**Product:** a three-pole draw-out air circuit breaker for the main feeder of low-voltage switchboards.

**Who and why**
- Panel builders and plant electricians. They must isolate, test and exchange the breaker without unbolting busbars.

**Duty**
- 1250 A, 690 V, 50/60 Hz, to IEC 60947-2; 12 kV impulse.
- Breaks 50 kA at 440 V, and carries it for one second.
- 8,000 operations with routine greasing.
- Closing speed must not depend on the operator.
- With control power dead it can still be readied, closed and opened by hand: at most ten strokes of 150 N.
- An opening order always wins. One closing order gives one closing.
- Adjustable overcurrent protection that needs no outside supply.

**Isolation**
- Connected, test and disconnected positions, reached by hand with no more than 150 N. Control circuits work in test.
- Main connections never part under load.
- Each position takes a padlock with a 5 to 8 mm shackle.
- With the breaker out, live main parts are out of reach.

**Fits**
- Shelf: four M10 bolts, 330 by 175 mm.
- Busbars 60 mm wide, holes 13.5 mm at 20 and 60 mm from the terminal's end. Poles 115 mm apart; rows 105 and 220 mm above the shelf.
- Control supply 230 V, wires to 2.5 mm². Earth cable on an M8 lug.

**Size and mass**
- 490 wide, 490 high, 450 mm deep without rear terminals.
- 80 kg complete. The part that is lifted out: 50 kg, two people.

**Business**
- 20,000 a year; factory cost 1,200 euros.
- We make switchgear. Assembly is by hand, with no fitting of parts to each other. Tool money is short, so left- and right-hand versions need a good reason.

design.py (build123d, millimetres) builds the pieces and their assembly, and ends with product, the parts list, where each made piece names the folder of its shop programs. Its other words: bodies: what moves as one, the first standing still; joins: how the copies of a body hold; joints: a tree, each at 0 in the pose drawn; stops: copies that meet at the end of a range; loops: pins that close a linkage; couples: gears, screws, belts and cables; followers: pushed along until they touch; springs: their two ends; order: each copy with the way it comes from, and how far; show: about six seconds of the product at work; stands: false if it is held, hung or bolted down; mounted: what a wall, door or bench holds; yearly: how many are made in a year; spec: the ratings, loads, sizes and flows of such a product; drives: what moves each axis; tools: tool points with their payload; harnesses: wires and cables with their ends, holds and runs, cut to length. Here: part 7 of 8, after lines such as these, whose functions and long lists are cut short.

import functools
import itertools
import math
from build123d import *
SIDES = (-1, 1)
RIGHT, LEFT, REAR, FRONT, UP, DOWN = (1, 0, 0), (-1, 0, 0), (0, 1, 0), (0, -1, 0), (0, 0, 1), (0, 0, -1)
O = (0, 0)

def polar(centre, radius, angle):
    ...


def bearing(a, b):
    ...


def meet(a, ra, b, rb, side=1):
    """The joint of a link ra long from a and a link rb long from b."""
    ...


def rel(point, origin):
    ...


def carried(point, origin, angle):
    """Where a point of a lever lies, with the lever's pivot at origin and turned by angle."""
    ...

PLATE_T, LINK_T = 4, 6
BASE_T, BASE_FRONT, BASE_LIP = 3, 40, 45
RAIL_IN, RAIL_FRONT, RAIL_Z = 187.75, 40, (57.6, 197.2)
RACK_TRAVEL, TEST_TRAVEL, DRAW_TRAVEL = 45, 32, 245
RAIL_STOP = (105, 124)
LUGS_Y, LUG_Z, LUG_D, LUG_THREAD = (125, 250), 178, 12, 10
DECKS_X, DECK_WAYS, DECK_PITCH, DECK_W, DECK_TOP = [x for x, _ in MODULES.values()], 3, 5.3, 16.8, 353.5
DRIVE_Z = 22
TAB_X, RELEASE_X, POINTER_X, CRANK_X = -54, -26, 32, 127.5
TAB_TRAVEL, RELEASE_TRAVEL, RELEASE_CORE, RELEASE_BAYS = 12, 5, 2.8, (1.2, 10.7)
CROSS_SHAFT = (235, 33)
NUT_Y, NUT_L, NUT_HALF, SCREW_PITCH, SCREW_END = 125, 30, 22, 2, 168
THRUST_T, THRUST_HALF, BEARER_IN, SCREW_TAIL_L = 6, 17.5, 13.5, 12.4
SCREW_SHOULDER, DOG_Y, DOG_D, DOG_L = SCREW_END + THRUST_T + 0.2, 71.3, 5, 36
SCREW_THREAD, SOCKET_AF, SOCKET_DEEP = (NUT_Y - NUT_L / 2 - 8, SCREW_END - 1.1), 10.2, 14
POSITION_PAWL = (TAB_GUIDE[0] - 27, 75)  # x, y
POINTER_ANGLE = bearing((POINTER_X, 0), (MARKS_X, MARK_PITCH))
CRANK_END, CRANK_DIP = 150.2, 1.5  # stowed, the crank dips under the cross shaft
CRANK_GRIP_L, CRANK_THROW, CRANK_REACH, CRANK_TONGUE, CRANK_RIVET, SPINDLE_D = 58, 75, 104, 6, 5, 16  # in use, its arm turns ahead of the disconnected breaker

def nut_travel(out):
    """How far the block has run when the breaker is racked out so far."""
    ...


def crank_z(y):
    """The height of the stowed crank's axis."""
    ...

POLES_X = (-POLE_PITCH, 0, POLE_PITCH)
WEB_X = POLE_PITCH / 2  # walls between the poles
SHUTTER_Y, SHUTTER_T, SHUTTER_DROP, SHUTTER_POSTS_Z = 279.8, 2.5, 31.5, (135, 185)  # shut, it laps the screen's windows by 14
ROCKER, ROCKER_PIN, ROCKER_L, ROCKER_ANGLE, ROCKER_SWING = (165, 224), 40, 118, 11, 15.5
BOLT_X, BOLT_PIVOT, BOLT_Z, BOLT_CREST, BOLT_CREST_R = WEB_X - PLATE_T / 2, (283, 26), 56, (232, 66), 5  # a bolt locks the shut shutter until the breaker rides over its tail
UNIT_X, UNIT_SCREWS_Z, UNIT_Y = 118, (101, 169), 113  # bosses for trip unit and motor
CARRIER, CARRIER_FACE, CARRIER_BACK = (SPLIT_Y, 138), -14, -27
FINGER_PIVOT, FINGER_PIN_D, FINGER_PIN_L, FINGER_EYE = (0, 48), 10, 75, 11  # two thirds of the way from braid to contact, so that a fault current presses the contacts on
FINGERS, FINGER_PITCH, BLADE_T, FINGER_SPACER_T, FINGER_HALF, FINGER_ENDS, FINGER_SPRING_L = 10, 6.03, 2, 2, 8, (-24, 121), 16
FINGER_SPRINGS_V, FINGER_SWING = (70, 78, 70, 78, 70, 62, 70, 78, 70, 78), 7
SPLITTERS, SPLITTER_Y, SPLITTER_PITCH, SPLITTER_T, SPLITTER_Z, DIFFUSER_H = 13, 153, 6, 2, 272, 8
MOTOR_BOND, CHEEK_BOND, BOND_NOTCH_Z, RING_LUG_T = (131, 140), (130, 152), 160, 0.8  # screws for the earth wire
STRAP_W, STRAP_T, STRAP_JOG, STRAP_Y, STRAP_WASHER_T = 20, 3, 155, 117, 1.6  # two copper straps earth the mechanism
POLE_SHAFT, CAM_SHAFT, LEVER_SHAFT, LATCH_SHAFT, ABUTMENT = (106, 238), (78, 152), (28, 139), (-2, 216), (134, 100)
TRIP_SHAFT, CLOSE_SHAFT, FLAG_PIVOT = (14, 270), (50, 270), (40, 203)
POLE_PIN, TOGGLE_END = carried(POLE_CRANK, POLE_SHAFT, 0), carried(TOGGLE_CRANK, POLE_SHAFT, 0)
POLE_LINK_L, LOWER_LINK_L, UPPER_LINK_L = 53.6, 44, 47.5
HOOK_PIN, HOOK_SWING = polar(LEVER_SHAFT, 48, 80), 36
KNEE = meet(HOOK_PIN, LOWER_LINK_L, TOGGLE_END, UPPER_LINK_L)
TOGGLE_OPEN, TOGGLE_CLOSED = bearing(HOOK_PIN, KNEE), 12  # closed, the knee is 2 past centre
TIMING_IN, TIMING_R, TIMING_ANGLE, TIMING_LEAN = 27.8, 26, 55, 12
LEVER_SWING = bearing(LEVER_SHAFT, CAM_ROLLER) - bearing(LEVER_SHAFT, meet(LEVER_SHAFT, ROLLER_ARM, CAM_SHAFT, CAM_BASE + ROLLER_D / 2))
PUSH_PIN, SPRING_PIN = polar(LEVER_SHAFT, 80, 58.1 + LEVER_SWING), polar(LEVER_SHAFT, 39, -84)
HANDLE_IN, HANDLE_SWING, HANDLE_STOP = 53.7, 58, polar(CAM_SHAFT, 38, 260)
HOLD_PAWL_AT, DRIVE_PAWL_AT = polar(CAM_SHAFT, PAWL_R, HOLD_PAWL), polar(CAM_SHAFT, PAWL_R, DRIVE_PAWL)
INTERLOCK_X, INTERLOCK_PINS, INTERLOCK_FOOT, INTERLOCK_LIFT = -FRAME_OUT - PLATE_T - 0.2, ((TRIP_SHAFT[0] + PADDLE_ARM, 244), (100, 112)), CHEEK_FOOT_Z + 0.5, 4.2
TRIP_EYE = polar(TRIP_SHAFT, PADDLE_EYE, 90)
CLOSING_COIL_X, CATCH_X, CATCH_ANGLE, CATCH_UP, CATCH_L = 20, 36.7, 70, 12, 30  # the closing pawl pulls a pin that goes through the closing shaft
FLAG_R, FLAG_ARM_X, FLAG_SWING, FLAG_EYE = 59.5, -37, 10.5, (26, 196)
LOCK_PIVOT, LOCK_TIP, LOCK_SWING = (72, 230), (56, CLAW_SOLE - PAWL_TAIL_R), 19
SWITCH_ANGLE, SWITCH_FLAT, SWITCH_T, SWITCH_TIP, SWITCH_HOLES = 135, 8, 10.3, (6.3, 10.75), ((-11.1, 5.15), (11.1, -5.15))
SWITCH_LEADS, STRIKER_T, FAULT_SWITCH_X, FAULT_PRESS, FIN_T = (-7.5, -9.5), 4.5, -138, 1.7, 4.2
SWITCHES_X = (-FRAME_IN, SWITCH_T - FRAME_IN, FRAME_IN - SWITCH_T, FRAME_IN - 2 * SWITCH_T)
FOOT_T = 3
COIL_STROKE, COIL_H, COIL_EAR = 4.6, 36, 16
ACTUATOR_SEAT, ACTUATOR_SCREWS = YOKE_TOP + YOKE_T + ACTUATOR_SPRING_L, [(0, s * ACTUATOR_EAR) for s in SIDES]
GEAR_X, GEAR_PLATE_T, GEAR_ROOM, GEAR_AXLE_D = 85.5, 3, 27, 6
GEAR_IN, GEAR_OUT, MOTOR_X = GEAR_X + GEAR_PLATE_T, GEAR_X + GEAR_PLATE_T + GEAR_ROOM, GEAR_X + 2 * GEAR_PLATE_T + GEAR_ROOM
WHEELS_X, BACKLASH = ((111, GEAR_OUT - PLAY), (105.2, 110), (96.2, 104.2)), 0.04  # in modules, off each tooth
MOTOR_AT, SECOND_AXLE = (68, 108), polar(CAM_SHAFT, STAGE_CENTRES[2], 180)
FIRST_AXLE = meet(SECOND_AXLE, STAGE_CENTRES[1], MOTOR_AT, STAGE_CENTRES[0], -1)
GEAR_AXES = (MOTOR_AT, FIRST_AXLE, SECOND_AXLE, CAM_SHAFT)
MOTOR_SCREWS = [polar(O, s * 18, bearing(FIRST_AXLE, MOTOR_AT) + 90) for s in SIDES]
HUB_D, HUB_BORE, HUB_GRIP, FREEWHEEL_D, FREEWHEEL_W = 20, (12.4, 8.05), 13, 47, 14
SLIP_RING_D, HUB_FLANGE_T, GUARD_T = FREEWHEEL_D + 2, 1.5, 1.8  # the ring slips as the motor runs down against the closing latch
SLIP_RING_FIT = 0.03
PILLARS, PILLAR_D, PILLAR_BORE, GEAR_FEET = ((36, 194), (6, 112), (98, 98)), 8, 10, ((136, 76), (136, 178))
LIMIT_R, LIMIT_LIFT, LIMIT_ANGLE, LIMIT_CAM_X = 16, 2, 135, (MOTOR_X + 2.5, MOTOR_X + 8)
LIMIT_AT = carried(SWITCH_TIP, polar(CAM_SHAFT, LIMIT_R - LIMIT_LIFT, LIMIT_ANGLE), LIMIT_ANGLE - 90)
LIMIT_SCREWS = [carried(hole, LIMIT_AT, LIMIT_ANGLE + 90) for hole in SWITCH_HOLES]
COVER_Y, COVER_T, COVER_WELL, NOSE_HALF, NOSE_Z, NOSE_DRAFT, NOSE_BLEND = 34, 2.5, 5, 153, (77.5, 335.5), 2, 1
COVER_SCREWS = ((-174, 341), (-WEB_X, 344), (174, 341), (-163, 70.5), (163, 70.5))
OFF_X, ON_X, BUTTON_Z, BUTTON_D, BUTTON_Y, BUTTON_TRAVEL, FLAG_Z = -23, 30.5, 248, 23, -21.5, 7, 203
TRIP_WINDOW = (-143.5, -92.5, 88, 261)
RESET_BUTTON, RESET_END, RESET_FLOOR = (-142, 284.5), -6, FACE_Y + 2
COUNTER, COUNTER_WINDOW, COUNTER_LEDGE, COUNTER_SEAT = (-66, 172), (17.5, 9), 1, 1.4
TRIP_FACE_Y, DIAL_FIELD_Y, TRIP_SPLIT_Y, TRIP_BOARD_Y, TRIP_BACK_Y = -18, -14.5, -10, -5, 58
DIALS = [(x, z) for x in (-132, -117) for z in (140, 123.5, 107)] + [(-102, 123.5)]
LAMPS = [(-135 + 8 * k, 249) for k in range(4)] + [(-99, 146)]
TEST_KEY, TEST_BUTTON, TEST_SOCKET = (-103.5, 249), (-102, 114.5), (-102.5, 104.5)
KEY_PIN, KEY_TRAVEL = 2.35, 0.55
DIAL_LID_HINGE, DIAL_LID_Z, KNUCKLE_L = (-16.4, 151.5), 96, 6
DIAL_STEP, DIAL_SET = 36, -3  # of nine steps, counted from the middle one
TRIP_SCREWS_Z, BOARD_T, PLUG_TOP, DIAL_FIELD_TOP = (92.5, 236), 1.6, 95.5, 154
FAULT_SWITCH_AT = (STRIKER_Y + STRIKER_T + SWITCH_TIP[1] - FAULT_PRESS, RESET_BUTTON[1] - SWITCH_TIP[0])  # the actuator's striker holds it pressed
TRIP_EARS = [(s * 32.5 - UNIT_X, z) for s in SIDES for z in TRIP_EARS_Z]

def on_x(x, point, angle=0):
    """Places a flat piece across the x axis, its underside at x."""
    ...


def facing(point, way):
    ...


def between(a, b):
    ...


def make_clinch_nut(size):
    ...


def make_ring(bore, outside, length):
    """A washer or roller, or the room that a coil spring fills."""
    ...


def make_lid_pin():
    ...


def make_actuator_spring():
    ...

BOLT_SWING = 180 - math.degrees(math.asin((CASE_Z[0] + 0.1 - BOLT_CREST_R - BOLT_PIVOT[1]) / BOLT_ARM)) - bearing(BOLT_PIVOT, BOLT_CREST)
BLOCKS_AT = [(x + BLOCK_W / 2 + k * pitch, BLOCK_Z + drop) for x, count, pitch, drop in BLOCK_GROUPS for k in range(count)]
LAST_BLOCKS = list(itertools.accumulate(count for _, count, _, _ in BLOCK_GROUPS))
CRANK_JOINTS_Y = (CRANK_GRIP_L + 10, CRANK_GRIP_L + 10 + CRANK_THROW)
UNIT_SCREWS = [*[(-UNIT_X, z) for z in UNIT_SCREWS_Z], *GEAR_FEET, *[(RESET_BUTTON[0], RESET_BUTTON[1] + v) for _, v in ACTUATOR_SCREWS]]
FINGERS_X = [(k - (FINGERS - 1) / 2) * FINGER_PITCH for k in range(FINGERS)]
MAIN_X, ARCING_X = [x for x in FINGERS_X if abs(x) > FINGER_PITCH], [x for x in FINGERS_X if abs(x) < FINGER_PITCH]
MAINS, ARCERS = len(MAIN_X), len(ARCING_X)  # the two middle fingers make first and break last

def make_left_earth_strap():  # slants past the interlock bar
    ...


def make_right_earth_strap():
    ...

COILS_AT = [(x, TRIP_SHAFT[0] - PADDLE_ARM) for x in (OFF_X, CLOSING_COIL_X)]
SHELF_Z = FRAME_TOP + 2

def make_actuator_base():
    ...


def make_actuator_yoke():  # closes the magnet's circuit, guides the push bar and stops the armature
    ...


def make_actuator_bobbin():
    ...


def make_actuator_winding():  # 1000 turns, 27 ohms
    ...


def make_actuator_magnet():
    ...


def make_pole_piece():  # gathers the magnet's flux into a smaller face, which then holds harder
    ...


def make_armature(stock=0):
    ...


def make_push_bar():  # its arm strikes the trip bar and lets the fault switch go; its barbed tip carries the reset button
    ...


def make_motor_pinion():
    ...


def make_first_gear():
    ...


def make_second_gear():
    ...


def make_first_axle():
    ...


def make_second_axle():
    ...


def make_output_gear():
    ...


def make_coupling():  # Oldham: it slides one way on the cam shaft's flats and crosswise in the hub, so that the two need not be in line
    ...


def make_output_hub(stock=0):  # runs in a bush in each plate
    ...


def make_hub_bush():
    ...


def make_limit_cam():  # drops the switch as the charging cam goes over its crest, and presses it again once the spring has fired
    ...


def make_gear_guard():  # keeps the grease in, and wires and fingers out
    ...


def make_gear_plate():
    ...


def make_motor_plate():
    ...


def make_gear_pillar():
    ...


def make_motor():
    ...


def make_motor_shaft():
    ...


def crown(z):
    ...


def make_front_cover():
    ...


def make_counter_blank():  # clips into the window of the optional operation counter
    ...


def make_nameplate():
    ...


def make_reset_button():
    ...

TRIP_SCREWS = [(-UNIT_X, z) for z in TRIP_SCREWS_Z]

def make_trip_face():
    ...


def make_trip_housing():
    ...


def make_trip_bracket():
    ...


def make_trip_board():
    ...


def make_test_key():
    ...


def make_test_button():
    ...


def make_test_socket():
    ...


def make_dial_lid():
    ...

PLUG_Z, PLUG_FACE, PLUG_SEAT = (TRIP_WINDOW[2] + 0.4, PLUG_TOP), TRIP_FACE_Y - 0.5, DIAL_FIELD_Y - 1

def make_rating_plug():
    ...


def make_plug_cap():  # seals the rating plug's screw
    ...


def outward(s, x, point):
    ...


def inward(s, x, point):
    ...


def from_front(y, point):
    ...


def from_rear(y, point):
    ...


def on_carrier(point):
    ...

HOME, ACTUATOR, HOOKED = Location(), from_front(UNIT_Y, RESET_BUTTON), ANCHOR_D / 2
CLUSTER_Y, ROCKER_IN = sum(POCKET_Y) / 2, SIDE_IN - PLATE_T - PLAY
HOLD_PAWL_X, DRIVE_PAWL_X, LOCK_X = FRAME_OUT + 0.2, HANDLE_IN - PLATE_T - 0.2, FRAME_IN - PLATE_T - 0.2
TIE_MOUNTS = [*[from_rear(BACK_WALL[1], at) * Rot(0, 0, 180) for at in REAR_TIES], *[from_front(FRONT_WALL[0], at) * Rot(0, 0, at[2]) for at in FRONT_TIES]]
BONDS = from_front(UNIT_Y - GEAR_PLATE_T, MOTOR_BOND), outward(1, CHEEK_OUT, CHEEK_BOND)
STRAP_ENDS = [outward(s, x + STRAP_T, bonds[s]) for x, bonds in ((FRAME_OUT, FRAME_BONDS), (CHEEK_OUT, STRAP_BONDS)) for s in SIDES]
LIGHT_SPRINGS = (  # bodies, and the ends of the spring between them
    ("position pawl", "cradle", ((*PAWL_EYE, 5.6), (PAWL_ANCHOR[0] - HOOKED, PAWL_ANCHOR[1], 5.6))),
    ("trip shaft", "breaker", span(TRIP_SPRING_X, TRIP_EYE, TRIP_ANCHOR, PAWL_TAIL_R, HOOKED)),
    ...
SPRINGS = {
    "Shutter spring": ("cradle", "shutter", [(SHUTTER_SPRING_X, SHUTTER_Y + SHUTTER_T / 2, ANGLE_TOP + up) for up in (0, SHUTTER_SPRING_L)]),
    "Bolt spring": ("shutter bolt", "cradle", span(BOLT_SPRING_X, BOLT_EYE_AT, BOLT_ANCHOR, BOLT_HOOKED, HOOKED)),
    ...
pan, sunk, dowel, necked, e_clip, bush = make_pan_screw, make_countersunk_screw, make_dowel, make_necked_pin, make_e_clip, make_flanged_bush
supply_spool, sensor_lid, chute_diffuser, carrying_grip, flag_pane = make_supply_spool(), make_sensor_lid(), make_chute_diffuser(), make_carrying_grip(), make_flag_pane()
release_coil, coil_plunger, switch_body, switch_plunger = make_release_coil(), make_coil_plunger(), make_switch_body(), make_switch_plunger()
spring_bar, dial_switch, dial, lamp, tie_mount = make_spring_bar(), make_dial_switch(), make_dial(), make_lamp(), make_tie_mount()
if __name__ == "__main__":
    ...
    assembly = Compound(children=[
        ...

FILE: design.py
        on_x(GEAR_X, O) * make_gear_plate(),  # Gear plate-1
        HOME * make_motor_plate(),  # Motor plate-1
        from_rear(UNIT_Y, MOTOR_BOND) * make_clinch_nut(4),  # Bonding nut-1
        *[place * Pos(0, 0, RING_LUG_T) * make_ring(4.3, 8, 0.5) for place in BONDS],  # Bonding washer
        *[place * Pos(0, 0, RING_LUG_T + 0.5) * pan(4, 6) for place in BONDS],  # Bonding screw
        HOME * make_left_earth_strap(),  # Left earth strap-1
        HOME * make_right_earth_strap(),  # Right earth strap-1
        *[place * make_ring(6.4, 12, STRAP_WASHER_T) for place in STRAP_ENDS],  # Strap washer
        *[place * Pos(0, 0, STRAP_WASHER_T) * pan(6, 8) for place in STRAP_ENDS],  # Strap screw
        *[on_x(GEAR_IN, at) * make_gear_pillar() for at in PILLARS],  # Gear pillar
        *[facing((x, *at), way) * pan(4, 8) for x, way in ((GEAR_X, LEFT), (MOTOR_X, RIGHT)) for at in PILLARS],  # Pillar screw
        on_x(GEAR_IN, O) * make_gear_guard(),  # Gear guard-1
        *[facing((x, *CAM_SHAFT), way) * make_hub_bush() for x, way in ((GEAR_IN, RIGHT), (GEAR_OUT, LEFT))],  # Hub bush
        on_x(0, FIRST_AXLE) * make_first_axle(),  # First axle-1
        on_x(0, SECOND_AXLE) * make_second_axle(),  # Second axle-1
        on_x(MOTOR_X, MOTOR_AT) * make_motor(),  # Motor-1
        on_x(MOTOR_X, MOTOR_AT) * make_motor_shaft(),  # Motor shaft-1
        *[inward(1, GEAR_OUT, carried(at, MOTOR_AT, 0)) * pan(4, 8) for at in MOTOR_SCREWS],  # Motor screw
        on_x(WHEELS_X[0][0], MOTOR_AT, bearing(MOTOR_AT, FIRST_AXLE)) * make_motor_pinion(),  # Motor pinion-1
        on_x(0, FIRST_AXLE) * make_first_gear(),  # First gear-1
        on_x(0, SECOND_AXLE) * make_second_gear(),  # Second gear-1
        on_x(0, CAM_SHAFT) * make_output_gear(),  # Output gear-1
        on_x(WHEELS_X[2][1] - FREEWHEEL_W, CAM_SHAFT) * make_ring(HUB_D, FREEWHEEL_D, FREEWHEEL_W),  # Freewheel-1
        on_x(WHEELS_X[2][1] - FREEWHEEL_W, CAM_SHAFT) * make_ring(FREEWHEEL_D - SLIP_RING_FIT, SLIP_RING_D, FREEWHEEL_W),  # Slip ring-1
        on_x(0, CAM_SHAFT) * make_coupling(),  # Coupling-1
        on_x(0, CAM_SHAFT) * make_output_hub(),  # Output hub-1
        on_x(0, CAM_SHAFT) * make_limit_cam(),  # Limit cam-1
        on_x(MOTOR_X, LIMIT_AT, LIMIT_ANGLE + 90) * switch_body,  # Limit switch-1
        on_x(MOTOR_X, LIMIT_AT, LIMIT_ANGLE + 90) * switch_plunger,  # Limit switch plunger-1
        *[outward(1, MOTOR_X + SWITCH_T, at) * pan(3, 16) for at in LIMIT_SCREWS],  # Limit switch screw
        ACTUATOR * make_actuator_base(),  # Actuator base-1
        ACTUATOR * make_actuator_yoke(),  # Actuator yoke-1
        ACTUATOR * make_actuator_bobbin(),  # Actuator bobbin-1
        ACTUATOR * make_actuator_winding(),  # Actuator winding-1
        ACTUATOR * make_actuator_magnet(),  # Actuator magnet-1
        ACTUATOR * make_pole_piece(),  # Pole piece-1
        ACTUATOR * make_armature(),  # Armature-1
        ACTUATOR * make_push_bar(),  # Push bar-1
        ACTUATOR * Pos(0, 0, ACTUATOR_SEAT) * make_ring(5.3, 10, 1),  # Actuator washer-1
        between(*SPRINGS["Actuator spring"][2]) * make_actuator_spring(),  # Actuator spring-1
        from_rear(0, RESET_BUTTON) * make_reset_button(),  # Reset button-1
        *[from_front(UNIT_Y - FOOT_T, at) * pan(4.8, 16) for at in UNIT_SCREWS],  # Unit screw
        HOME * make_trip_bracket(),  # Trip bracket-1
        HOME * make_trip_housing(),  # Trip housing-1
        *[from_front(TRIP_BACK_Y - FOOT_T, at) * pan(4, 8) for at in TRIP_EARS],  # Trip unit screw
        *[from_rear(TRIP_BACK_Y + FOOT_T, at) * make_clinch_nut(4) for at in TRIP_EARS],  # Trip unit nut
        HOME * make_trip_face(),  # Trip face-1
        from_front(TRIP_BOARD_Y + BOARD_T, (-UNIT_X, TRIP_WINDOW[2])) * make_trip_board(),  # Trip board-1
        from_rear(TRIP_BOARD_Y + BOARD_T + 2, TRIP_SCREWS[1]) * pan(2.9, 13),  # Board screw-1
        HOME * make_rating_plug(),  # Rating plug-1
        from_front(PLUG_SEAT, TRIP_SCREWS[0]) * pan(2.9, 22),  # Plug screw-1
        HOME * make_plug_cap(),  # Plug cap-1
        *[from_front(TRIP_BOARD_Y, at) * dial_switch for at in DIALS],  # Dial switch
        *[from_front(TRIP_BOARD_Y, at) * Rot(0, 0, -DIAL_SET * DIAL_STEP) * dial for at in DIALS],  # Dial
        *[from_front(TRIP_BOARD_Y, at) * lamp for at in LAMPS],  # Lamp
        from_front(TRIP_BOARD_Y, TEST_KEY) * make_test_key(),  # Test key-1
        from_front(TRIP_BOARD_Y, TEST_BUTTON) * make_test_button(),  # Test button-1
        from_front(TRIP_BOARD_Y, TEST_SOCKET) * make_test_socket(),  # Test socket-1
        Location((0, *DIAL_LID_HINGE)) * make_dial_lid(),  # Dial lid-1
        *[outward(s, 25 - s * UNIT_X, DIAL_LID_HINGE) * make_lid_pin() for s in SIDES],  # Lid pin
        HOME * make_front_cover(),  # Front cover-1
        Location((COUNTER[0], crown(COUNTER[1]) + COUNTER_SEAT, COUNTER[1])) * make_counter_blank(),  # Counter blank-1
        *[Location((x, 0, FLAG_Z)) * flag_pane for x in (OFF_X, ON_X)],  # Flag pane
        HOME * make_nameplate(),  # Nameplate-1
        *[from_front(COVER_Y + COVER_WELL, at) * pan(4.8, 80) for at in COVER_SCREWS],  # Cover screw
    ])


# ---------------------------------------------------------------- pieces

ZINC, BLACK, SILVER, STAINLESS = "zinc steel", "blackened steel", "silver", "stainless steel 304"
DARK, PALE, SLATE, WHITE, COAL = "#565c63 plastic", "#c9cac4 plastic", "#4c626e plastic", "#e8e8e4 plastic", "#26262a plastic"


def made(material, finish, *names, **more):
    return {name: {"folder": name.lower().replace(" ", "_"), "material": material, "finish": finish, **more} for name in names}


def bought(what, *names, **more):
    return {name: {"bought": what, **more} for name in names}


def unit(what, *parts):
    return {name: {"bought": what, "material": material, "finish": finish, "grams": grams} for name, material, finish, grams in parts}


MOTOR = "universal motor 230 V 180 W, 3000 rpm at 0.12 N m, 52 x 50, shaft 4"
PIECES = {
    **made("mild steel S235", ZINC, "Left side plate", "Right side plate", "Left rail", "Right rail", "Shutter rocker", "Racking link", "Racking lever", "Cross shaft", "Shaft sleeve",
           "Position pawl", "Pointer rod", "Cheek", "Left frame plate", "Right frame plate", "Pole shaft", "Pole lever", "Opening lever", "Handle lever", "Interlock bar", "Closing lock", "Closing pawl",
           "Inner sleeve", "Outer sleeve", "Latch sleeve", "Cam spacer", "Pin boss", "Thrust plate", "Shaft bearer", "Shutter bolt", "Bolt post", "Carrying grip"),
    **made("steel DC01", ZINC, "Base plate", "Rail tie", "Angle bracket", "Left shield bracket", "Right shield bracket", "Notch plate", "Interlock cam",
           "Coil shelf", "Trip bracket", "Gear plate", "Motor plate", "Actuator base", "Actuator yoke"),
    **made("steel DC01", "nickel", "Splitter", "Arc runner", "Arc horn"),
    **made("steel DC01", "#c9cac4 paint", "Terminal rail"),
    **made("aluminium 6063-T6", "#74747e anodised", "Rail guide"),
    **made("free-cutting steel 11SMnPb30", ZINC, "Frame spacer", "Gear pillar"),
    **made("free-cutting steel 11SMnPb30", "nickel", "Pole piece"),
    **made("cold-heading steel C10C", ZINC, "Lug"),
    **made("cold-heading steel C10C", ZINC, "Flag pin", "Handle stop", folder="flag_pin"),
    **made("cold-heading steel C10C", ZINC, "Pivot pin", "Rocker pivot", "Position pivot", "Interlock pin", "Carrier pivot", "Bolt pivot", folder="pivot_pin"),
    **made("case-hardening steel 16MnCr5", ZINC, "Racking sector"),
    **made("case-hardening steel 16MnCr5", BLACK, "Rack", "Hook", "Lower link", "Upper link", "Drive lever", "Cam roller", "Charging cam", "Timing cam", "Ratchet wheel", "Holding wheel", "Pawl",
           "Trip latch", "Closing latch", "Latch roller", "Trip shaft", "Closing shaft", "Joint pin", "Link pin", "Roller pin", "Motor pinion", "First axle", "Second axle"),
    **made("alloy steel 42CrMo4", BLACK, "Cam shaft", "Lever shaft", "Latch shaft", "Crank arm"),
    **made("steel C45", BLACK, "Spring guide", "Spring bar", "Crank shank", "Crank spindle"),
    **made("steel C45", BLACK, "Racking screw", threads=[
        {"male": True, "d": d, "pitch": pitch, "from": [0, 0, start], "to": [0, 0, end]} for d, pitch, start, end in ((16, SCREW_PITCH, *SCREW_THREAD), (8, 1.25, SCREW_SHOULDER + 1.5, SCREW_SHOULDER + SCREW_TAIL_L))
    ]),
    **made("sintered steel", BLACK, "Travelling block", threads=[{"male": False, "d": 16, "pitch": SCREW_PITCH, "from": [0, -NUT_L / 2, 0], "to": [0, NUT_L / 2, 0]}]),
    **made("sintered steel", "steel", "First gear", "Second gear", "Output gear", "Output hub", "Coupling", "Armature", "Spring seat"),
    **made("sintered bronze", "sintered bronze", "Hub bush", "Handle bush", "Carrier bush"),
    **made("spring steel", BLACK, "Closing spring", "Opening spring", "Reset spring", "Return spring", "Light spring", "Latch spring", "Finger spring", "Actuator spring"),
    **made("spring steel", BLACK, "Shutter spring", "Bolt spring", folder="shutter_spring"),
    **made(STAINLESS, STAINLESS, "Carrier cheek", "Finger spacer", "Chute filter", "Push bar"),
    **made("stainless spring steel 301", STAINLESS, "Cluster spring", "Terminal clamp", flexible=True),
    **made("copper ETP", SILVER, "Rear terminal", "Conductor", "Finger blade", "Arcing blade", "Cluster finger", "Earth shoe"),
    **made("copper ETP", SILVER, "Heel block", "Terminal heel", folder="heel_block"),
    **made("copper ETP", "tin", "Left earth strap", "Right earth strap", "Terminal bar"),
    **made("silver contact AgNi", SILVER, "Fixed contact", "Moving contact"),
    **made("tungsten-copper contact", "copper", "Arcing contact", "Horn contact"),
    **made("phosphor bronze", SILVER, "Wiper", flexible=True),
    **made("copper CuCr1Zr", SILVER, "Earth spring"),
    **made("phosphor bronze", SILVER, "Contact strip"),
    **made("electrical steel M270-35A", "steel", "Sensor core"),
    **made("copper winding", "copper", "Supply winding", "Measuring winding", "Actuator winding"),
    **made("SMC", PALE, "Front case", "Rear case", "Rear wall", "Arc hood", "Pole link"),
    **made("BMC", PALE, "Chute housing", "Chute diffuser", "Carrier", "Bearing cap"),
    **made("BMC", COAL, "Chute lid"),
    **made("SMC", "#a8352c plastic", "Shutter", "Shutter screen"),
    **made("PC-ABS V0", DARK, "Front cover", "Fascia", "Lock blank", "Counter blank", "Padlock tab"),
    **made("PC-ABS V0", "#9798a6 plastic", "Terminal shield", "Hand grip"),
    **made("PC-ABS V0", SLATE, "Trip face"),
    **made("PC-ABS V0", COAL, "Trip housing", "Gear guard"),
    **made("PC-ABS V0", COAL, "On button", folder="push_button"),
    **made("PC-ABS V0", "#d8202a plastic", "Off button", folder="push_button"),
    **made("PC-ABS V0", "#2f6b3c plastic", "Contact flag"),
    **made("PC-ABS V0", "#d2bc28 plastic", "Spring flag"),
    **made("PC-ABS V0", "#cfccc0 plastic", "Release button"),
    **made("PC-ABS V0", WHITE, "Rating plug", "Test key", "Test button"),
    **made("PC V0", "clear", "Dial lid", "Flag pane"),
    **made("PC V0", COAL, "Wire cover"),
    **made("PA6 V0", "#b8b9b4 plastic", "Terminal block", "End plate", "Plug cap"),
    **made("PA6 V0", "#f0601e plastic", "Reset button"),
    **made("PA6 V0", COAL, "Pointer"),
    **made("PA6-GF30 V0", "#b8b9b4 plastic", "Strip holder", "Contact deck"),
    **made("PA6-GF30 V0", COAL, "Crank grip", "Button guide", "Closing paddle", "Trip bar", "Sensor housing", "Sensor lid", "Sensor former", "Supply spool", "Actuator bobbin"),
    **made("acetal (POM)", WHITE, "Limit cam"),
    **made("PA6-GF30 V0", "#2b2a29 plastic", "Charging handle"),
    **made("rubber NBR", "black rubber", "Buffer"),
    **made("FR4", "#1f6b3a plastic", "Trip board"),
    **bought("ISO7045 M6x8", "Base screw", "Strap screw"),  # machine screws come with a locking patch, DIN 267-28, unless a lock nut or washer holds them
    **bought("ISO7045 M6x6", "Earth screw"),
    **bought("ISO7045 M6x12", "Wall screw", "Spacer screw"),
    **bought("ISO7045 M5x8", "Bracket screw", "Fascia screw"),
    **bought("ISO7045 M5x10", "Rack screw"),
    **bought("ISO7045 M4x6", "Shelf screw", "Tie screw", "Grip screw", "Shield screw", "Bonding screw"),
    **bought("ISO7045 M4x8", "Hood screw", "Handle screw", "Trip unit screw", "Pillar screw", "Motor screw"),
    **bought("ISO7045 M3x6", "Coil screw"),
    **bought("ISO7045 M3x16", "Limit switch screw"),
    **bought("ISO7045 M3x20", "Fault switch screw"),
    **bought("ISO7045 M3x25", "Switch screw"),
    **bought("ISO10642 M6x20", "Terminal screw", "Heel screw"),
    **bought("ISO10642 M5x20", "Guide screw"),
    **bought("ISO10642 M5x12", "Shoe screw"),
    **bought("ISO10642 M3x10", "Notch screw"),
    **bought("ISO4017 M8x20", "Earth bolt"),
    **bought("ISO4032 M8", "Earth nut"),
    **bought("ISO7040 M8", "Thrust nut"),
    **bought("ISO10511 M3", "Fault switch nut"),
    **bought("CLINCH M5", "Fascia nut"),
    **bought("CLINCH M4", "Shield nut", "Trip unit nut", "Bonding nut"),
    **bought("CLINCH M3", "Coil nut"),
    **bought("ISO7089 M8", "Pawl washer", "Thrust washer"),
    **bought("ISO7089 M6", "Strap washer"),
    **bought("ISO7089 M5", "Actuator washer"),
    **bought("TAPPING 6.3x70", "Case screw"),
    **bought("TAPPING 6.3x25", "Cap screw"),
    **bought("TAPPING 6.3x22", "Frame screw"),
    **bought("TAPPING 4.8x80", "Cover screw"),
    **bought("TAPPING 4.8x16", "Cheek screw", "Chute screw", "Unit screw"),
    **bought("TAPPING 4.2x19", "Shutter screw"),
    **bought("TAPPING 2.9x22", "Plug screw"),
    **bought("TAPPING 2.9x13", "Deck screw", "Lid screw", "Sensor screw", "Board screw"),
    **bought("TAPPING 2.9x9.5", "Blank screw", finish=BLACK),
    **bought("TAPPING 2.9x9.5", "Button guide screw", "Wire cover screw"),
    **bought("TAPPING 2.9x6.5", "Mount screw", "Holder screw"),
    **bought("RIVET 5x14", "Crank rivet"),
    **bought("ISO2338 10x34", "Drive pin"),
    **bought("ISO2338 8x72", "Carrier pin"),
    **bought("ISO2338 8x52", "Racking pin"),
    **bought("ISO2338 8x26", "Rocker pin"),
    **bought("ISO2338 8x16", "Block pin"),
    **bought("ISO2338 8x12", "Rail pin", "Rail stop"),
    **bought("ISO2338 6x72", "Carrier dowel"),
    **bought("ISO2338 5x14", "Tab keeper"),
    **bought("ISO2338 4x20", "Flag driver", "Lock driver"),
    **bought("ISO2338 4x14", "Latch pin"),
    **bought("ISO2338 4x12", "Pawl pin", "Catch stop", "Tab guide"),
    **bought("ISO2338 2x14", "Paddle pin"),
    **bought("slotted spring pin ISO 8752 1.5 x 8, heavy duty, 1.58 kN", "Lid pin", material="spring steel", finish="oiled spring steel", grams=0.066, flexible=True),
    **bought("DIN6799 9", "Lever clip", "Handle clip"),
    **bought("DIN6799 8", "Half-shaft clip", "Latch clip"),
    **bought("DIN6799 7", "Link clip"),
    **bought("DIN6799 6", "Button clip"),
    **unit("hardened dowel pin ISO 8734 10 x 75", ("Finger pin", "steel", "steel", 46)),
    **unit("hardened dowel pin ISO 8734 8 x 14", ("Kicker pin", "steel", "steel", 5.4)),
    **unit("hardened dowel pin ISO 8734 5 x 36", ("Screw dog", "steel", "steel", 5.5)),
    **unit("hardened dowel pin ISO 8734 5 x 14", ("Latch axle", "steel", "steel", 2.1)),
    **unit("hardened dowel pin ISO 8734 3 x 24", ("Lift pin", "steel", "steel", 1.3)),
    **unit("flanged composite bush 16 x 18 x 12, flange 24", ("Front bush", "steel", ZINC, 6.29), ("Cam bush", "steel", ZINC, 6.29)),
    **unit("flanged composite bush 10 x 12 x 7, flange 18", ("Rear bush", "steel", ZINC, 2.87)),
    **unit("flanged plain bush 6 x 8 x 4, flange 12, plastic", ("Shutter bush", "acetal (POM)", COAL, 0.22)),
    **unit("flanged plain bush 4 x 6 x 12, flange 9.5, plastic", ("Pointer bush", "acetal (POM)", COAL, 0.33)),
    **unit("steel-backed PTFE bearing strip, 4 x 0.5 x 305", ("Rail liner", "steel", COAL, 4.4)),
    **unit("grooved pin with neck DIN 1469 C 8 x 20", ("Opening pin", "steel", ZINC, 7.1)),
    **unit("grooved pin with neck DIN 1469 C 4 x 50", ("Latch anchor", "steel", ZINC, 4.8)),
    **unit("grooved pin with neck DIN 1469 C 4 x 30", ("Catch pin", "steel", ZINC, 2.9)),
    **unit("grooved pin with neck DIN 1469 C 4 x 25", ("Spring anchor", "steel", ZINC, 2.4)),
    **unit("grooved pin with neck DIN 1469 C 4 x 16", ("Short anchor", "steel", ZINC, 1.5)),
    **bought("grooved pin with neck DIN 1469 C 4 x 10", "Return pin", "Catch anchor", "Bolt anchor", material="steel", finish=ZINC, grams=0.9),
    **bought("grooved pin with neck DIN 1469 C 4 x 8", "Position anchor", "Pawl anchor", "Flag anchor", "Reset pin", material="steel", finish=ZINC, grams=0.7),
    **unit("serrated lock washer DIN 6798 A, 4.3 x 8 x 0.5", ("Bonding washer", "spring steel", ZINC, 0.14)),
    **unit("shim ring 16 x 22 x 1, steel, DIN 988", ("Cam shim", "steel", BLACK, 1.4), ("Ratchet shim", "steel", BLACK, 1.4)),
    **unit("shim ring 10 x 16 x 1, steel, DIN 988", ("Catch shim", "steel", BLACK, 0.95)),
    **unit("shim ring 10 x 16 x 1.8, stainless steel, DIN 988", ("Finger shim", STAINLESS, STAINLESS, 1.7)),
    **unit("flexible copper braid 50 mm2, 5.8 x 12, with pressed ends", ("Braid", "copper", "copper", 34), ("Braid end", "copper", "copper", 7)),
    **bought(MOTOR, "Motor", material="steel", finish=ZINC, grams=500, threads=[{"male": False, "d": 4, "pitch": 0.7, "from": [*at, 0], "to": [*at, 7]} for at in MOTOR_SCREWS]),
    **unit(MOTOR, ("Motor shaft", "steel", "steel", 6)),
    **unit("sprag freewheel CSK 20, 20 x 47 x 14, 50 N m", ("Freewheel", "steel", "steel", 110)),
    **unit("tolerance ring 47 x 49 x 14, spring steel, slips at 25 N m", ("Slip ring", "spring steel", "steel", 8)),
    **unit("push solenoid 230 V, 200 VA to pull in and 4.5 VA held, continuous duty, stroke 4.6, with return spring", ("Release coil", "steel", COAL, 110), ("Coil plunger", "steel", ZINC, 17)),
    **unit("samarium-cobalt disc magnet 16 x 3, magnetised along its axis", ("Actuator magnet", "magnet SmCo", "nickel", 5)),
    **unit("sealed changeover microswitch V3, plunger, 6 A 250 V, with three leads", ("Switch body", "PA6", COAL, 6.1), ("Switch plunger", "PA6", WHITE, 0.1),
           ("Limit switch", "PA6", COAL, 6.1), ("Limit switch plunger", "PA6", WHITE, 0.1)),
    **unit("sealed changeover microswitch V3, light plunger, 5 A 250 V, with three leads", ("Fault switch", "PA6", COAL, 6.1), ("Fault switch plunger", "PA6", WHITE, 0.1)),
    **unit("screw-on cable tie mount 14.5 x 8, nylon, for ties 2.5 wide", ("Tie mount", "PA6", WHITE, 0.3)),
    **unit("selector potentiometer 10 x 10, 100 kilohm, 9 positions with detent, 24 V 0.15 W", ("Dial switch", "PA6", COAL, 0.6), ("Dial", "PA6", "#8fa6dc plastic", 0.3)),
    **unit("LED 3 mm, 2 V 2 mA, on a 6.5 mm spacer", ("Lamp", "acrylic", "#aab4b8 plastic", 0.2)),
    **unit("round 7-pole board socket 13 mm, 30 V 1 A", ("Test socket", "PA6", COAL, 2)),
    **unit("self-adhesive polyester rating label 58.5 x 73", ("Nameplate", "PET", "#9ea3ab plastic", 1)),
}


# ---------------------------------------------------------------- bodies and joins


def n(name, count=1, group=1):
    """The copies of a piece, or those of one of several like groups."""
    return [f"{name}-{(group - 1) * count + k + 1}" for k in range(count)]


def ones(*names, k=1):
    return [f"{name}-{k}" for name in names]


def both(*names):
    return [copy for name in names for copy in n(name, 2)]


def joined(kind, many, few):
    """Joins copies, in even shares, to those that carry them."""
    return [[copy, few[k * len(few) // len(many)], kind] for k, copy in enumerate(many)]


def crossed(kind, pins, plates):
    return [[pin, plate, kind] for pin in pins for plate in plates]


def finger(p, u):
    """The two blades and the pad of the finger that stands at u in pole p."""
    blade, pad_, row = ("Finger blade", "Moving contact", MAIN_X) if u in MAIN_X else ("Arcing blade", "Arcing contact", ARCING_X)
    k = (p - 1) * len(row) + row.index(u) + 1
    return [*n(blade, 2, k), f"{pad_}-{k}"]


POLES, BLOCKS, DECKS, MOUNTS = (1, 2, 3), len(BLOCKS_AT), len(DECKS_X), len(TIE_MOUNTS)
ALL_FINGERS = dict(enumerate([(p, u) for p in POLES for u in FINGERS_X], 1))  # each swings by itself, with a spring and a braid of its own
WAYS, DIAL_NUMBERS, SWITCH_NUMBERS = DECKS * DECK_WAYS, range(1, len(DIALS) + 1), range(1, len(SWITCHES_X) + 1)
BOARD_PARTS = [*n("Dial switch", len(DIALS)), *n("Lamp", len(LAMPS)), "Test socket-1"]
BODIES = {  # a coil spring is listed with one of the two bodies that it works between
    "cradle": ones("Base plate"),
    "rails": [*ones("Left rail", "Right rail", "Rail tie"), *both("Rail pin"), *n("Tie screw", 4)],
    "racking screw": ones("Racking screw", "Screw dog", "Thrust washer", "Thrust nut"),
    "block": [*ones("Travelling block", "Notch plate"), *both("Block pin"), *n("Notch screw", 4)],
    "racking links": [*both("Racking link"), "Racking pin-1"],
    "cross shaft": ["Cross shaft-1", *both("Racking lever", "Racking sector", "Shaft sleeve")],
    "position pawl": ones("Position pawl"),
    "release button": ones("Release button"),
    "padlock tab": ones("Padlock tab"),
    "pointer": ones("Pointer", "Pointer rod"),
    "crank": [*ones("Crank grip", "Crank spindle", "Crank shank"), *both("Crank arm", "Crank rivet")],  # stowed; in use it is folded on its two rivets and stands in the racking screw's socket
    **{f"rocker {k}": ones("Shutter rocker", "Rocker pin", k=k) for k in (1, 2)},
    "shutter": ones("Shutter"),
    "shutter bolt": ones("Shutter bolt"),
    "breaker": [
        *ones("Front case", "Rear case", "Left frame plate", "Right frame plate", "Lever shaft", "Latch shaft", "Latch anchor", "Pivot pin", "Pawl anchor", "Handle stop", "Button guide", "Coil shelf",
              "Gear plate", "Motor plate", "Motor", "Limit switch", "Trip bracket", "Trip housing", "Trip face", "Trip board", "Board screw", "Rating plug", "Plug screw", "Plug cap",
              "Front cover", "Counter blank", "Nameplate", "Closing spring", "Opening spring", "Reset spring", "Return spring",
              "Actuator base", "Actuator yoke", "Actuator bobbin", "Actuator winding", "Actuator magnet", "Pole piece", "Actuator spring"),
        "Spring seat-2", "Pivot pin-3", *ones("Flag anchor", "Catch stop", "Wire cover"),
        *both("Cheek", "Rack", "Spring bar", "Lever clip", "Inner sleeve", "Outer sleeve", "Cam bush", "Flag pin", "Interlock pin", "Release coil", "Lid pin"),
        *ones("First axle", "Second axle", "Gear guard"), *both("Hub bush", "Motor screw", "Limit switch screw"), *n("Gear pillar", 3), *n("Pillar screw", 6),
        *[copy for name, count in {
            "Case screw": 8, "Cheek screw": 12, "Lug": 4, "Rack screw": 6, "Contact deck": DECKS, "Wiper": WAYS, "Deck screw": DECKS, "Conductor": 6, "Heel block": 6, "Heel screw": 12,
            "Fixed contact": 3, "Arc horn": 3, "Horn contact": 3, "Carrier bush": 6, "Braid": 3 * FINGERS,
            "Chute housing": 3, "Splitter": 3 * SPLITTERS, "Arc runner": 3, "Chute diffuser": 3, "Chute filter": 3, "Chute lid": 3, "Lid screw": 12,
            "Chute screw": 6, "Sensor housing": 3, "Sensor core": 6, "Sensor former": 3, "Sensor lid": 3, "Supply spool": 6, "Supply winding": 6, "Measuring winding": 3, "Sensor screw": 6, "Bearing cap": 4, "Cap screw": 8,
            "Frame screw": 4, "Frame spacer": 3, "Spacer screw": 6, "Latch clip": 2, "Latch sleeve": 2, "Pin boss": 2, "Buffer": 6, "Spring anchor": 2, "Short anchor": 1, "Catch anchor": 2, "Switch body": 4, "Switch screw": 4, "Button guide screw": 4, "Shelf screw": 4,
            "Coil nut": 4, "Trip unit nut": 4, "Fault switch nut": 2, "Bonding nut": 1, "Bonding washer": 2, "Bonding screw": 2, "Carrying grip": 2, "Flag pane": 2,
            "Left earth strap": 1, "Right earth strap": 1, "Strap washer": 4, "Strap screw": 4, "Earth shoe": 2, "Shoe screw": 4,
            "Coil screw": 4, "Unit screw": 6, "Trip unit screw": 4, "Cover screw": 5, "Fault switch": 1, "Fault switch screw": 2, "Tie mount": MOUNTS, "Mount screw": MOUNTS, "Wire cover screw": 6,
        }.items() for copy in n(name, count)],
        *n("Light spring", len(LIGHT_SPRINGS))[1:], *both("Latch spring"),
        *BOARD_PARTS,
    ],
    "pole shaft": [*ones("Pole shaft", "Opening lever", "Opening pin", "Flag driver", "Lock driver"), *n("Pole lever", 6), *n("Link pin", 4), *n("Link clip", 4)],
    **{f"pole link {p}": ones("Pole link", k=p) for p in POLES},
    **{f"carrier {p}": [
        *ones("Carrier", "Carrier pin", "Finger pin", k=p), *n("Carrier cheek", 2, p), *n("Carrier pivot", 2, p), *n("Carrier dowel", 2, p), *n("Finger spring", FINGERS, p), *n("Finger spacer", FINGERS + 1, p),
        *n("Finger shim", 2, p),
    ] for p in POLES},
    **{f"finger {k}": [*finger(p, u), f"Braid end-{k}"] for k, (p, u) in ALL_FINGERS.items()},
    "hook": ones("Hook", "Kicker pin"),
    "toggle": [*both("Lower link", "Joint pin"), "Reset pin-1"],
    "upper link": ones("Upper link"),
    "drive lever": both("Drive lever", "Drive pin", "Cam roller", "Roller pin"),  # the rollers turn on their pins
    "spring guide": ones("Spring guide", "Spring seat"),
    "cam shaft": [
        *ones("Cam shaft", "Holding wheel", "Ratchet shim", "Ratchet wheel", "Handle clip", "Coupling", "Output hub", "Freewheel", "Slip ring", "Output gear", "Limit cam"),
        *both("Charging cam", "Cam spacer", "Timing cam", "Cam shim"),
    ],
    "second gear": ones("Second gear"),
    "first gear": ones("First gear"),
    "rotor": ones("Motor shaft", "Motor pinion"),
    "limit switch": ones("Limit switch plunger"),
    "handle": [*ones("Handle lever", "Handle bush", "Charging handle", "Return pin"), *both("Handle screw"), *ones("Pivot pin", "Pawl anchor", k=2)],
    "holding pawl": ["Pawl-1"],
    "driving pawl": ["Pawl-2"],
    "trip latch": [*both("Trip latch"), *ones("Latch roller", "Latch axle", "Latch pin")],  # the roller turns on its axle
    "closing latch": ones("Closing latch"),
    "trip shaft": [*ones("Trip shaft", "Trip bar", "Lift pin"), *both("Paddle pin"), *n("Half-shaft clip", 2)],
    "closing shaft": [*ones("Closing shaft", "Catch pin", "Catch shim"), "Half-shaft clip-3"],
    "closing paddle": ones("Closing paddle"),
    "closing pawl": ones("Closing pawl", "Pawl pin"),
    "closing lock": ones("Closing lock"),
    "interlock bar": ones("Interlock bar"),
    "off button": ones("Off button", "Button clip"),
    "on button": ["On button-1", "Button clip-2"],
    "shunt plunger": ["Coil plunger-1"],
    "closing plunger": ["Coil plunger-2"],
    "actuator plunger": ones("Armature", "Push bar", "Actuator washer", "Reset button"),
    "contact flag": ones("Contact flag"),
    "spring flag": ones("Spring flag"),
    **{f"switch {k}": ones("Switch plunger", k=k) for k in SWITCH_NUMBERS},
    "fault switch": ones("Fault switch plunger"),
    **{f"dial {k}": ones("Dial", k=k) for k in DIAL_NUMBERS},
    "dial lid": ones("Dial lid"),
    "test key": ones("Test key"),
    "test button": ones("Test button"),
}
SIDE_PLATES, FRAME_PLATES = ones("Left side plate", "Right side plate"), ones("Left frame plate", "Right frame plate")
SHIELD_BRACKETS = ones("Left shield bracket", "Right shield bracket")
JOINS = [
    *joined("press", both("Shield nut"), SHIELD_BRACKETS),
    *[join for nut, count, sheet in (("Fascia nut", 2, "Base plate"), ("Coil nut", 4, "Coil shelf"), ("Trip unit nut", 4, "Trip bracket"), ("Bonding nut", 1, "Motor plate")) for join in joined("press", n(nut, count), ones(sheet))],
    *joined("press", both("Rail pin"), ones("Left rail", "Right rail")),
    *joined("press", both("Rail stop"), SIDE_PLATES),
    *joined("glue", n("Rail liner", 4), n("Rail guide", 4)),
    *joined("press", both("Rocker pivot"), SIDE_PLATES),
    *joined("press", both("Rocker pin"), both("Shutter rocker")),
    *joined("snap", n("Terminal block", BLOCKS), ones("Terminal rail")),
    *joined("press", n("Terminal bar", 3 * BLOCKS), n("Terminal block", BLOCKS)),
    *joined("press", n("End plate", len(LAST_BLOCKS)), [f"Terminal block-{k}" for k in LAST_BLOCKS]),
    *joined("snap", n("Contact strip", WAYS), n("Strip holder", DECKS)),
    *joined("braze", n("Terminal heel", 6), n("Rear terminal", 6)),
    *joined("press", ones("Front bush", "Pointer bush", "Position pivot", "Position anchor", "Tab guide", "Bolt anchor"), ones("Base plate")),
    ["Bolt pivot-1", "Bolt post-1", "press"],
    *joined("weld", [*ones("Interlock cam", "Thrust plate", "Bolt post"), *both("Angle bracket", "Shaft bearer")], ones("Base plate")),
    *joined("weld", both("Shaft bearer"), ones("Thrust plate")),
    *joined("press", ones("Rear bush", "Screw dog"), ones("Thrust plate", "Racking screw")),
    *joined("press", both("Block pin"), ones("Travelling block")),
    *crossed("press", ones("Racking pin"), both("Racking link")),
    *joined("weld", both("Racking lever", "Racking sector"), ones("Cross shaft")),
    ["Pointer-1", "Pointer rod-1", "press"],
    ["Tab keeper-1", "Interlock cam-1", "press"],
    ["Crank grip-1", "Crank spindle-1", "overmould"],
    *crossed("stake", both("Crank rivet"), both("Crank arm")),
    *joined("stake", both("Crank rivet"), ones("Crank spindle", "Crank shank")),
    *joined("weld", n("Lug", 4), both("Cheek")),
    *joined("weld", both("Carrying grip"), both("Cheek")),
    *joined("snap", n("Wiper", WAYS), n("Contact deck", DECKS)),
    *joined("braze", n("Heel block", 6), n("Conductor", 6)),
    *joined("braze", n("Fixed contact", 3), n("Conductor", 6)[1::2]),
    *joined("braze", n("Arc horn", 3), n("Heel block", 6)[1::2]),
    *joined("braze", n("Braid", 3 * FINGERS), n("Heel block", 6)[::2]),
    *[[blade, f"Braid end-{k}", "weld"] for k, place in ALL_FINGERS.items() for blade in finger(*place)[:2]],  # resistance welds
    *joined("braze", n("Finger blade", 6 * MAINS), n("Moving contact", 3 * MAINS)),
    *joined("braze", n("Arcing blade", 6 * ARCERS), n("Arcing contact", 3 * ARCERS)),
    *joined("braze", n("Horn contact", 3), n("Arc horn", 3)),
    *[join for p in POLES for join in crossed("press", [*n("Carrier dowel", 2, p), *ones("Carrier pin", "Finger pin", k=p)], n("Carrier cheek", 2, p))],
    *joined("press", n("Carrier pivot", 6), n("Carrier cheek", 6)),
    *joined("glue", n("Buffer", 6), ones("Front case")),
    *joined("glue", n("Sensor core", 6), n("Sensor housing", 3)),
    *joined("glue", n("Supply winding", 6), n("Supply spool", 6)),
    *joined("glue", n("Supply spool", 6), n("Sensor core", 6)),
    *joined("glue", n("Sensor lid", 3), n("Sensor housing", 3)),
    *joined("glue", n("Measuring winding", 3), n("Sensor former", 3)),
    *joined("glue", n("Measuring winding", 3), n("Sensor housing", 3)),
    *joined("weld", [*n("Pole lever", 6), "Opening lever-1"], ones("Pole shaft")),
    ["Opening pin-1", "Opening lever-1", "press"],
    *joined("press", ones("Flag driver", "Lock driver"), ones("Pole shaft")),
    *joined("press", ones("Catch pin", "Pawl pin"), ones("Closing shaft", "Closing pawl")),
    *crossed("press", both("Joint pin"), both("Lower link")),
    ["Reset pin-1", "Lower link-2", "press"],
    ["Kicker pin-1", "Hook-1", "press"],
    *crossed("press", both("Drive pin"), both("Drive lever")),
    *joined("press", both("Roller pin"), both("Drive lever")),
    *crossed("press", ones("Latch axle", "Latch pin"), both("Trip latch")),
    *joined("weld", both("Pin boss"), FRAME_PLATES),  # resistance welds, on a pin through both holes
    *joined("press", ones("Flag pin", "Handle stop"), both("Pin boss")),
    *joined("press", both("Cam bush"), FRAME_PLATES),
    *joined("press", both("Flag pin"), FRAME_PLATES),
    *joined("press", both("Interlock pin"), FRAME_PLATES[:1]),
    *joined("press", both("Spring anchor"), FRAME_PLATES),
    *joined("press", ones("Short anchor", "Flag anchor"), FRAME_PLATES[:1]),
    *joined("press", [*ones("Pivot pin", "Pawl anchor", "Handle stop", "Latch anchor", "Catch stop"), "Pivot pin-3", *both("Catch anchor")], FRAME_PLATES[1:]),
    *joined("press", ["Pivot pin-2", "Pawl anchor-2", *ones("Return pin", "Handle bush")], ones("Handle lever")),
    *joined("press", [*both("Paddle pin"), "Lift pin-1"], ones("Trip shaft")),
    *joined("press", ones("First axle", "Second axle"), ones("Gear plate")),
    *joined("press", both("Hub bush"), ones("Gear plate", "Motor plate")),
    *joined("press", ones("Motor pinion", "Output gear", "Slip ring", "Freewheel", "Limit cam"), ones("Motor shaft", "Slip ring", "Freewheel", "Output hub", "Output hub")),
    *joined("press", ones("Armature", "Reset button"), ones("Push bar")),
    *joined("glue", ones("Actuator base", "Pole piece"), ones("Actuator magnet")),
    ["Actuator winding-1", "Actuator bobbin-1", "glue"],
    *joined("solder", BOARD_PARTS, ones("Trip board")),
    *joined("press", both("Lid pin"), ones("Trip face")),
    ["Plug cap-1", "Rating plug-1", "press"],
    ["Counter blank-1", "Front cover-1", "snap"],
    *joined("glue", ["Nameplate-1", *both("Flag pane")], ones("Front cover")),
]

# ---------------------------------------------------------------- motion


def hinge(body, on, point, x=0, **more):
    return {"name": body, "type": "hinge", "on": on, "moves": body, "at": [x, *point], "axis": RIGHT, **more}


def slide(body, on, at, axis, travel, **more):
    return {"name": body, "type": "slide", "on": on, "moves": body, "at": at, "axis": axis, "range": [0, travel], **more}


def follows(joint, toward, *touching):
    return {"joint": joint, "between": touching, "toward": toward}


BLOCK_TRAVEL = nut_travel(RACK_TRAVEL)
SCREW_TURNS, TOGGLE_SWING = 360 * BLOCK_TRAVEL / SCREW_PITCH, TOGGLE_CLOSED - TOGGLE_OPEN
TRIP_SWING, CRANK_WAY, CRANK_DRAW = 24, (0, *polar(O, -1, -CRANK_DIP)), CRANK_JOINTS_Y[1] + CRANK_REACH + 10
TRIPPED_PIN = carried(rel(HOOK_PIN, LEVER_SHAFT), LEVER_SHAFT, TRIP_SWING)
TRIPPED_TOGGLE = bearing(TRIPPED_PIN, meet(TRIPPED_PIN, LOWER_LINK_L, TOGGLE_END, UPPER_LINK_L)) - TRIP_SWING - TOGGLE_OPEN
RACKED_OUT = {"release button": RELEASE_TRAVEL, "racking screw": SCREW_TURNS}
GEAR_BODIES, GEARS = ("rotor", "first gear", "second gear", "cam shaft"), ones("Motor pinion", "First gear", "Second gear", "Output gear")
JOINTS = [
    slide("release button", "cradle", [RELEASE_X, BASE_FRONT, DRIVE_Z], REAR, RELEASE_TRAVEL, holds_by="hand"),
    hinge("position pawl", "cradle", (POSITION_PAWL[1], BASE_T + 2), POSITION_PAWL[0], axis=UP, range=[0, 8]),
    slide("padlock tab", "cradle", [TAB_X, BASE_FRONT, DRIVE_Z], FRONT, TAB_TRAVEL),
    slide("crank", "cradle", [CRANK_X, BASE_FRONT, crank_z(BASE_FRONT)], CRANK_WAY, CRANK_DRAW, comes_out=True),
    hinge("racking screw", "cradle", (BASE_FRONT, DRIVE_Z), axis=FRONT, range=[0, SCREW_TURNS], after={"release button": RELEASE_TRAVEL}),  # the button is only pressed to leave a position
    slide("block", "cradle", [0, NUT_Y, DRIVE_Z], REAR, BLOCK_TRAVEL),
    hinge("racking links", "block", (NUT_Y, DRIVE_Z)),
    hinge("cross shaft", "cradle", CROSS_SHAFT),
    hinge("pointer", "cradle", (BASE_FRONT, DRIVE_Z), POINTER_X, axis=REAR, range=[0, 2 * POINTER_ANGLE]),
    slide("rails", "cradle", [RAIL_IN, *RAIL_STOP], FRONT, DRAW_TRAVEL, after=RACKED_OUT),
    slide("breaker", "rails", [RAIL_IN, LUGS_Y[0], LUG_Z], FRONT, RACK_TRAVEL, lifts_off=True),
    *[hinge(f"rocker {k}", "cradle", ROCKER, s * (ROCKER_IN + 2), range=[-ROCKER_SWING, 0]) for k, s in enumerate(SIDES, 1)],
    slide("shutter", "cradle", [WEB_X, SHUTTER_Y, SHUTTER_POSTS_Z[0]], DOWN, SHUTTER_DROP),
    hinge("shutter bolt", "cradle", BOLT_PIVOT, WEB_X, range=[-BOLT_SWING, 0.5]),
    hinge("cam shaft", "breaker", CAM_SHAFT, after={"on button": BUTTON_TRAVEL, "hook": 0, "toggle": TOGGLE_SWING}),
    *[hinge(body, "breaker", at, x) for body, at, x in zip(GEAR_BODIES[:-1], GEAR_AXES, (MOTOR_X + 5, WHEELS_X[1][0], WHEELS_X[1][0]))],
    slide("limit switch", "breaker", [MOTOR_X + SWITCH_T / 2, *polar(CAM_SHAFT, LIMIT_R, LIMIT_ANGLE)], [0, *polar(O, 1, LIMIT_ANGLE)], 2.2),
    hinge("handle", "breaker", CAM_SHAFT, HANDLE_IN + 2, range=[0, HANDLE_SWING], holds_by="hand"),  # its pawl turns the cam shaft, one way only
    hinge("driving pawl", "handle", DRIVE_PAWL_AT, DRIVE_PAWL_X + 2, range=[-12, 5]),
    hinge("holding pawl", "breaker", HOLD_PAWL_AT, HOLD_PAWL_X + 2, range=[-12, 4]),
    hinge("drive lever", "breaker", LEVER_SHAFT, range=[-LEVER_SWING, 0.5]),
    hinge("spring guide", "drive lever", SPRING_PIN, range=[-1, LEVER_SWING]),
    hinge("hook", "breaker", LEVER_SHAFT, range=[0, HOOK_SWING], after={"off button": BUTTON_TRAVEL, "pole shaft": 0}),  # any of the four trips frees it, and the toggle throws it
    hinge("toggle", "hook", HOOK_PIN, range=[TOGGLE_SWING, 0], after={"hook": 0}),  # the closing spring straightens it, through the drive lever's upper pin
    hinge("upper link", "toggle", KNEE),
    hinge("pole shaft", "breaker", POLE_SHAFT),
    *[hinge(f"pole link {p}", "pole shaft", POLE_PIN, x) for p, x in zip(POLES, POLES_X)],
    *[hinge(f"carrier {p}", "breaker", CARRIER, x) for p, x in zip(POLES, POLES_X)],
    *[hinge(f"finger {k}", f"carrier {p}", on_carrier(FINGER_PIVOT), POLES_X[p - 1] + u, range=[0, FINGER_SWING]) for k, (p, u) in ALL_FINGERS.items()],
    hinge("trip latch", "breaker", LATCH_SHAFT, range=[0, 11]),
    hinge("closing latch", "breaker", FLAG_PIVOT, -TIMING_IN - 2, range=[0, 8]),
    hinge("trip shaft", "breaker", TRIP_SHAFT, range=[0, 21]),
    hinge("closing shaft", "breaker", CLOSE_SHAFT, range=[0, 22]),
    hinge("closing paddle", "breaker", TRIP_SHAFT, ON_X, range=[0, 21]),
    hinge("closing pawl", "closing paddle", TRIP_EYE, CATCH_X, range=[-20, 14]),
    hinge("closing lock", "breaker", LOCK_PIVOT, LOCK_X + 2, range=[-LOCK_SWING - 0.5, 0]),
    slide("off button", "breaker", [OFF_X, 0, BUTTON_Z], REAR, BUTTON_TRAVEL, holds_by="hand"),
    slide("on button", "breaker", [ON_X, 0, BUTTON_Z], REAR, BUTTON_TRAVEL, holds_by="hand"),
    *[slide(name, "breaker", [x, y, SHELF_Z + 10], DOWN, COIL_STROKE) for name, (x, y) in zip(("shunt plunger", "closing plunger"), COILS_AT)],
    slide("actuator plunger", "breaker", [RESET_BUTTON[0], UNIT_Y - 40, RESET_BUTTON[1]], FRONT, COIL_STROKE),
    slide("interlock bar", "breaker", [INTERLOCK_X + PLATE_T / 2, *INTERLOCK_PINS[1]], UP, INTERLOCK_LIFT + 0.8),
    hinge("contact flag", "breaker", FLAG_PIVOT, FLAG_ARM_X, range=[0, FLAG_SWING]),
    hinge("spring flag", "breaker", FLAG_PIVOT, -FLAG_ARM_X, range=[0, 8]),
    *[slide(f"switch {k}", "breaker", [x + SWITCH_T / 2, *polar(POLE_SHAFT, SWITCH_FLAT, SWITCH_ANGLE)], [0, *polar(O, 1, SWITCH_ANGLE)], 2.2) for k, x in enumerate(SWITCHES_X, 1)],
    slide("fault switch", "breaker", [FAULT_SWITCH_X + SWITCH_T / 2, FAULT_SWITCH_AT[0] - 6, RESET_BUTTON[1]], FRONT, FAULT_PRESS),
    *[hinge(f"dial {k}", "breaker", (TRIP_BOARD_Y - 2, z), x, axis=REAR, range=[(s * 4 - DIAL_SET) * DIAL_STEP for s in SIDES], holds_by=ones("Dial", "Dial switch", k=k)) for k, (x, z) in enumerate(DIALS, 1)],
    *[slide(name, "breaker", [x, TRIP_FACE_Y, z], REAR, KEY_TRAVEL) for name, (x, z) in (("test key", TEST_KEY), ("test button", TEST_BUTTON))],
    hinge("dial lid", "breaker", DIAL_LID_HINGE, -UNIT_X, axis=LEFT, range=[0, 114], holds_by="hand"),
]
STOPS = [
    {"joint": "rails", "at": 0, "between": ones("Left rail", "Rear wall")},
    {"joint": "rails", "at": DRAW_TRAVEL, "between": ones("Rail pin", "Rail stop")},
    {"joint": "handle", "at": 0, "between": ones("Handle lever", "Handle stop")},
    {"joint": "handle", "at": HANDLE_SWING, "between": ones("Handle lever", "Handle stop")},
    {"joint": "hook", "at": 0, "between": ones("Hook", "Cam shaft")},
    {"joint": "hook", "at": HOOK_SWING, "between": ones("Hook", "Frame spacer")},
    {"joint": "toggle", "at": TOGGLE_SWING, "between": ones("Lower link", "Cam shaft")},
]
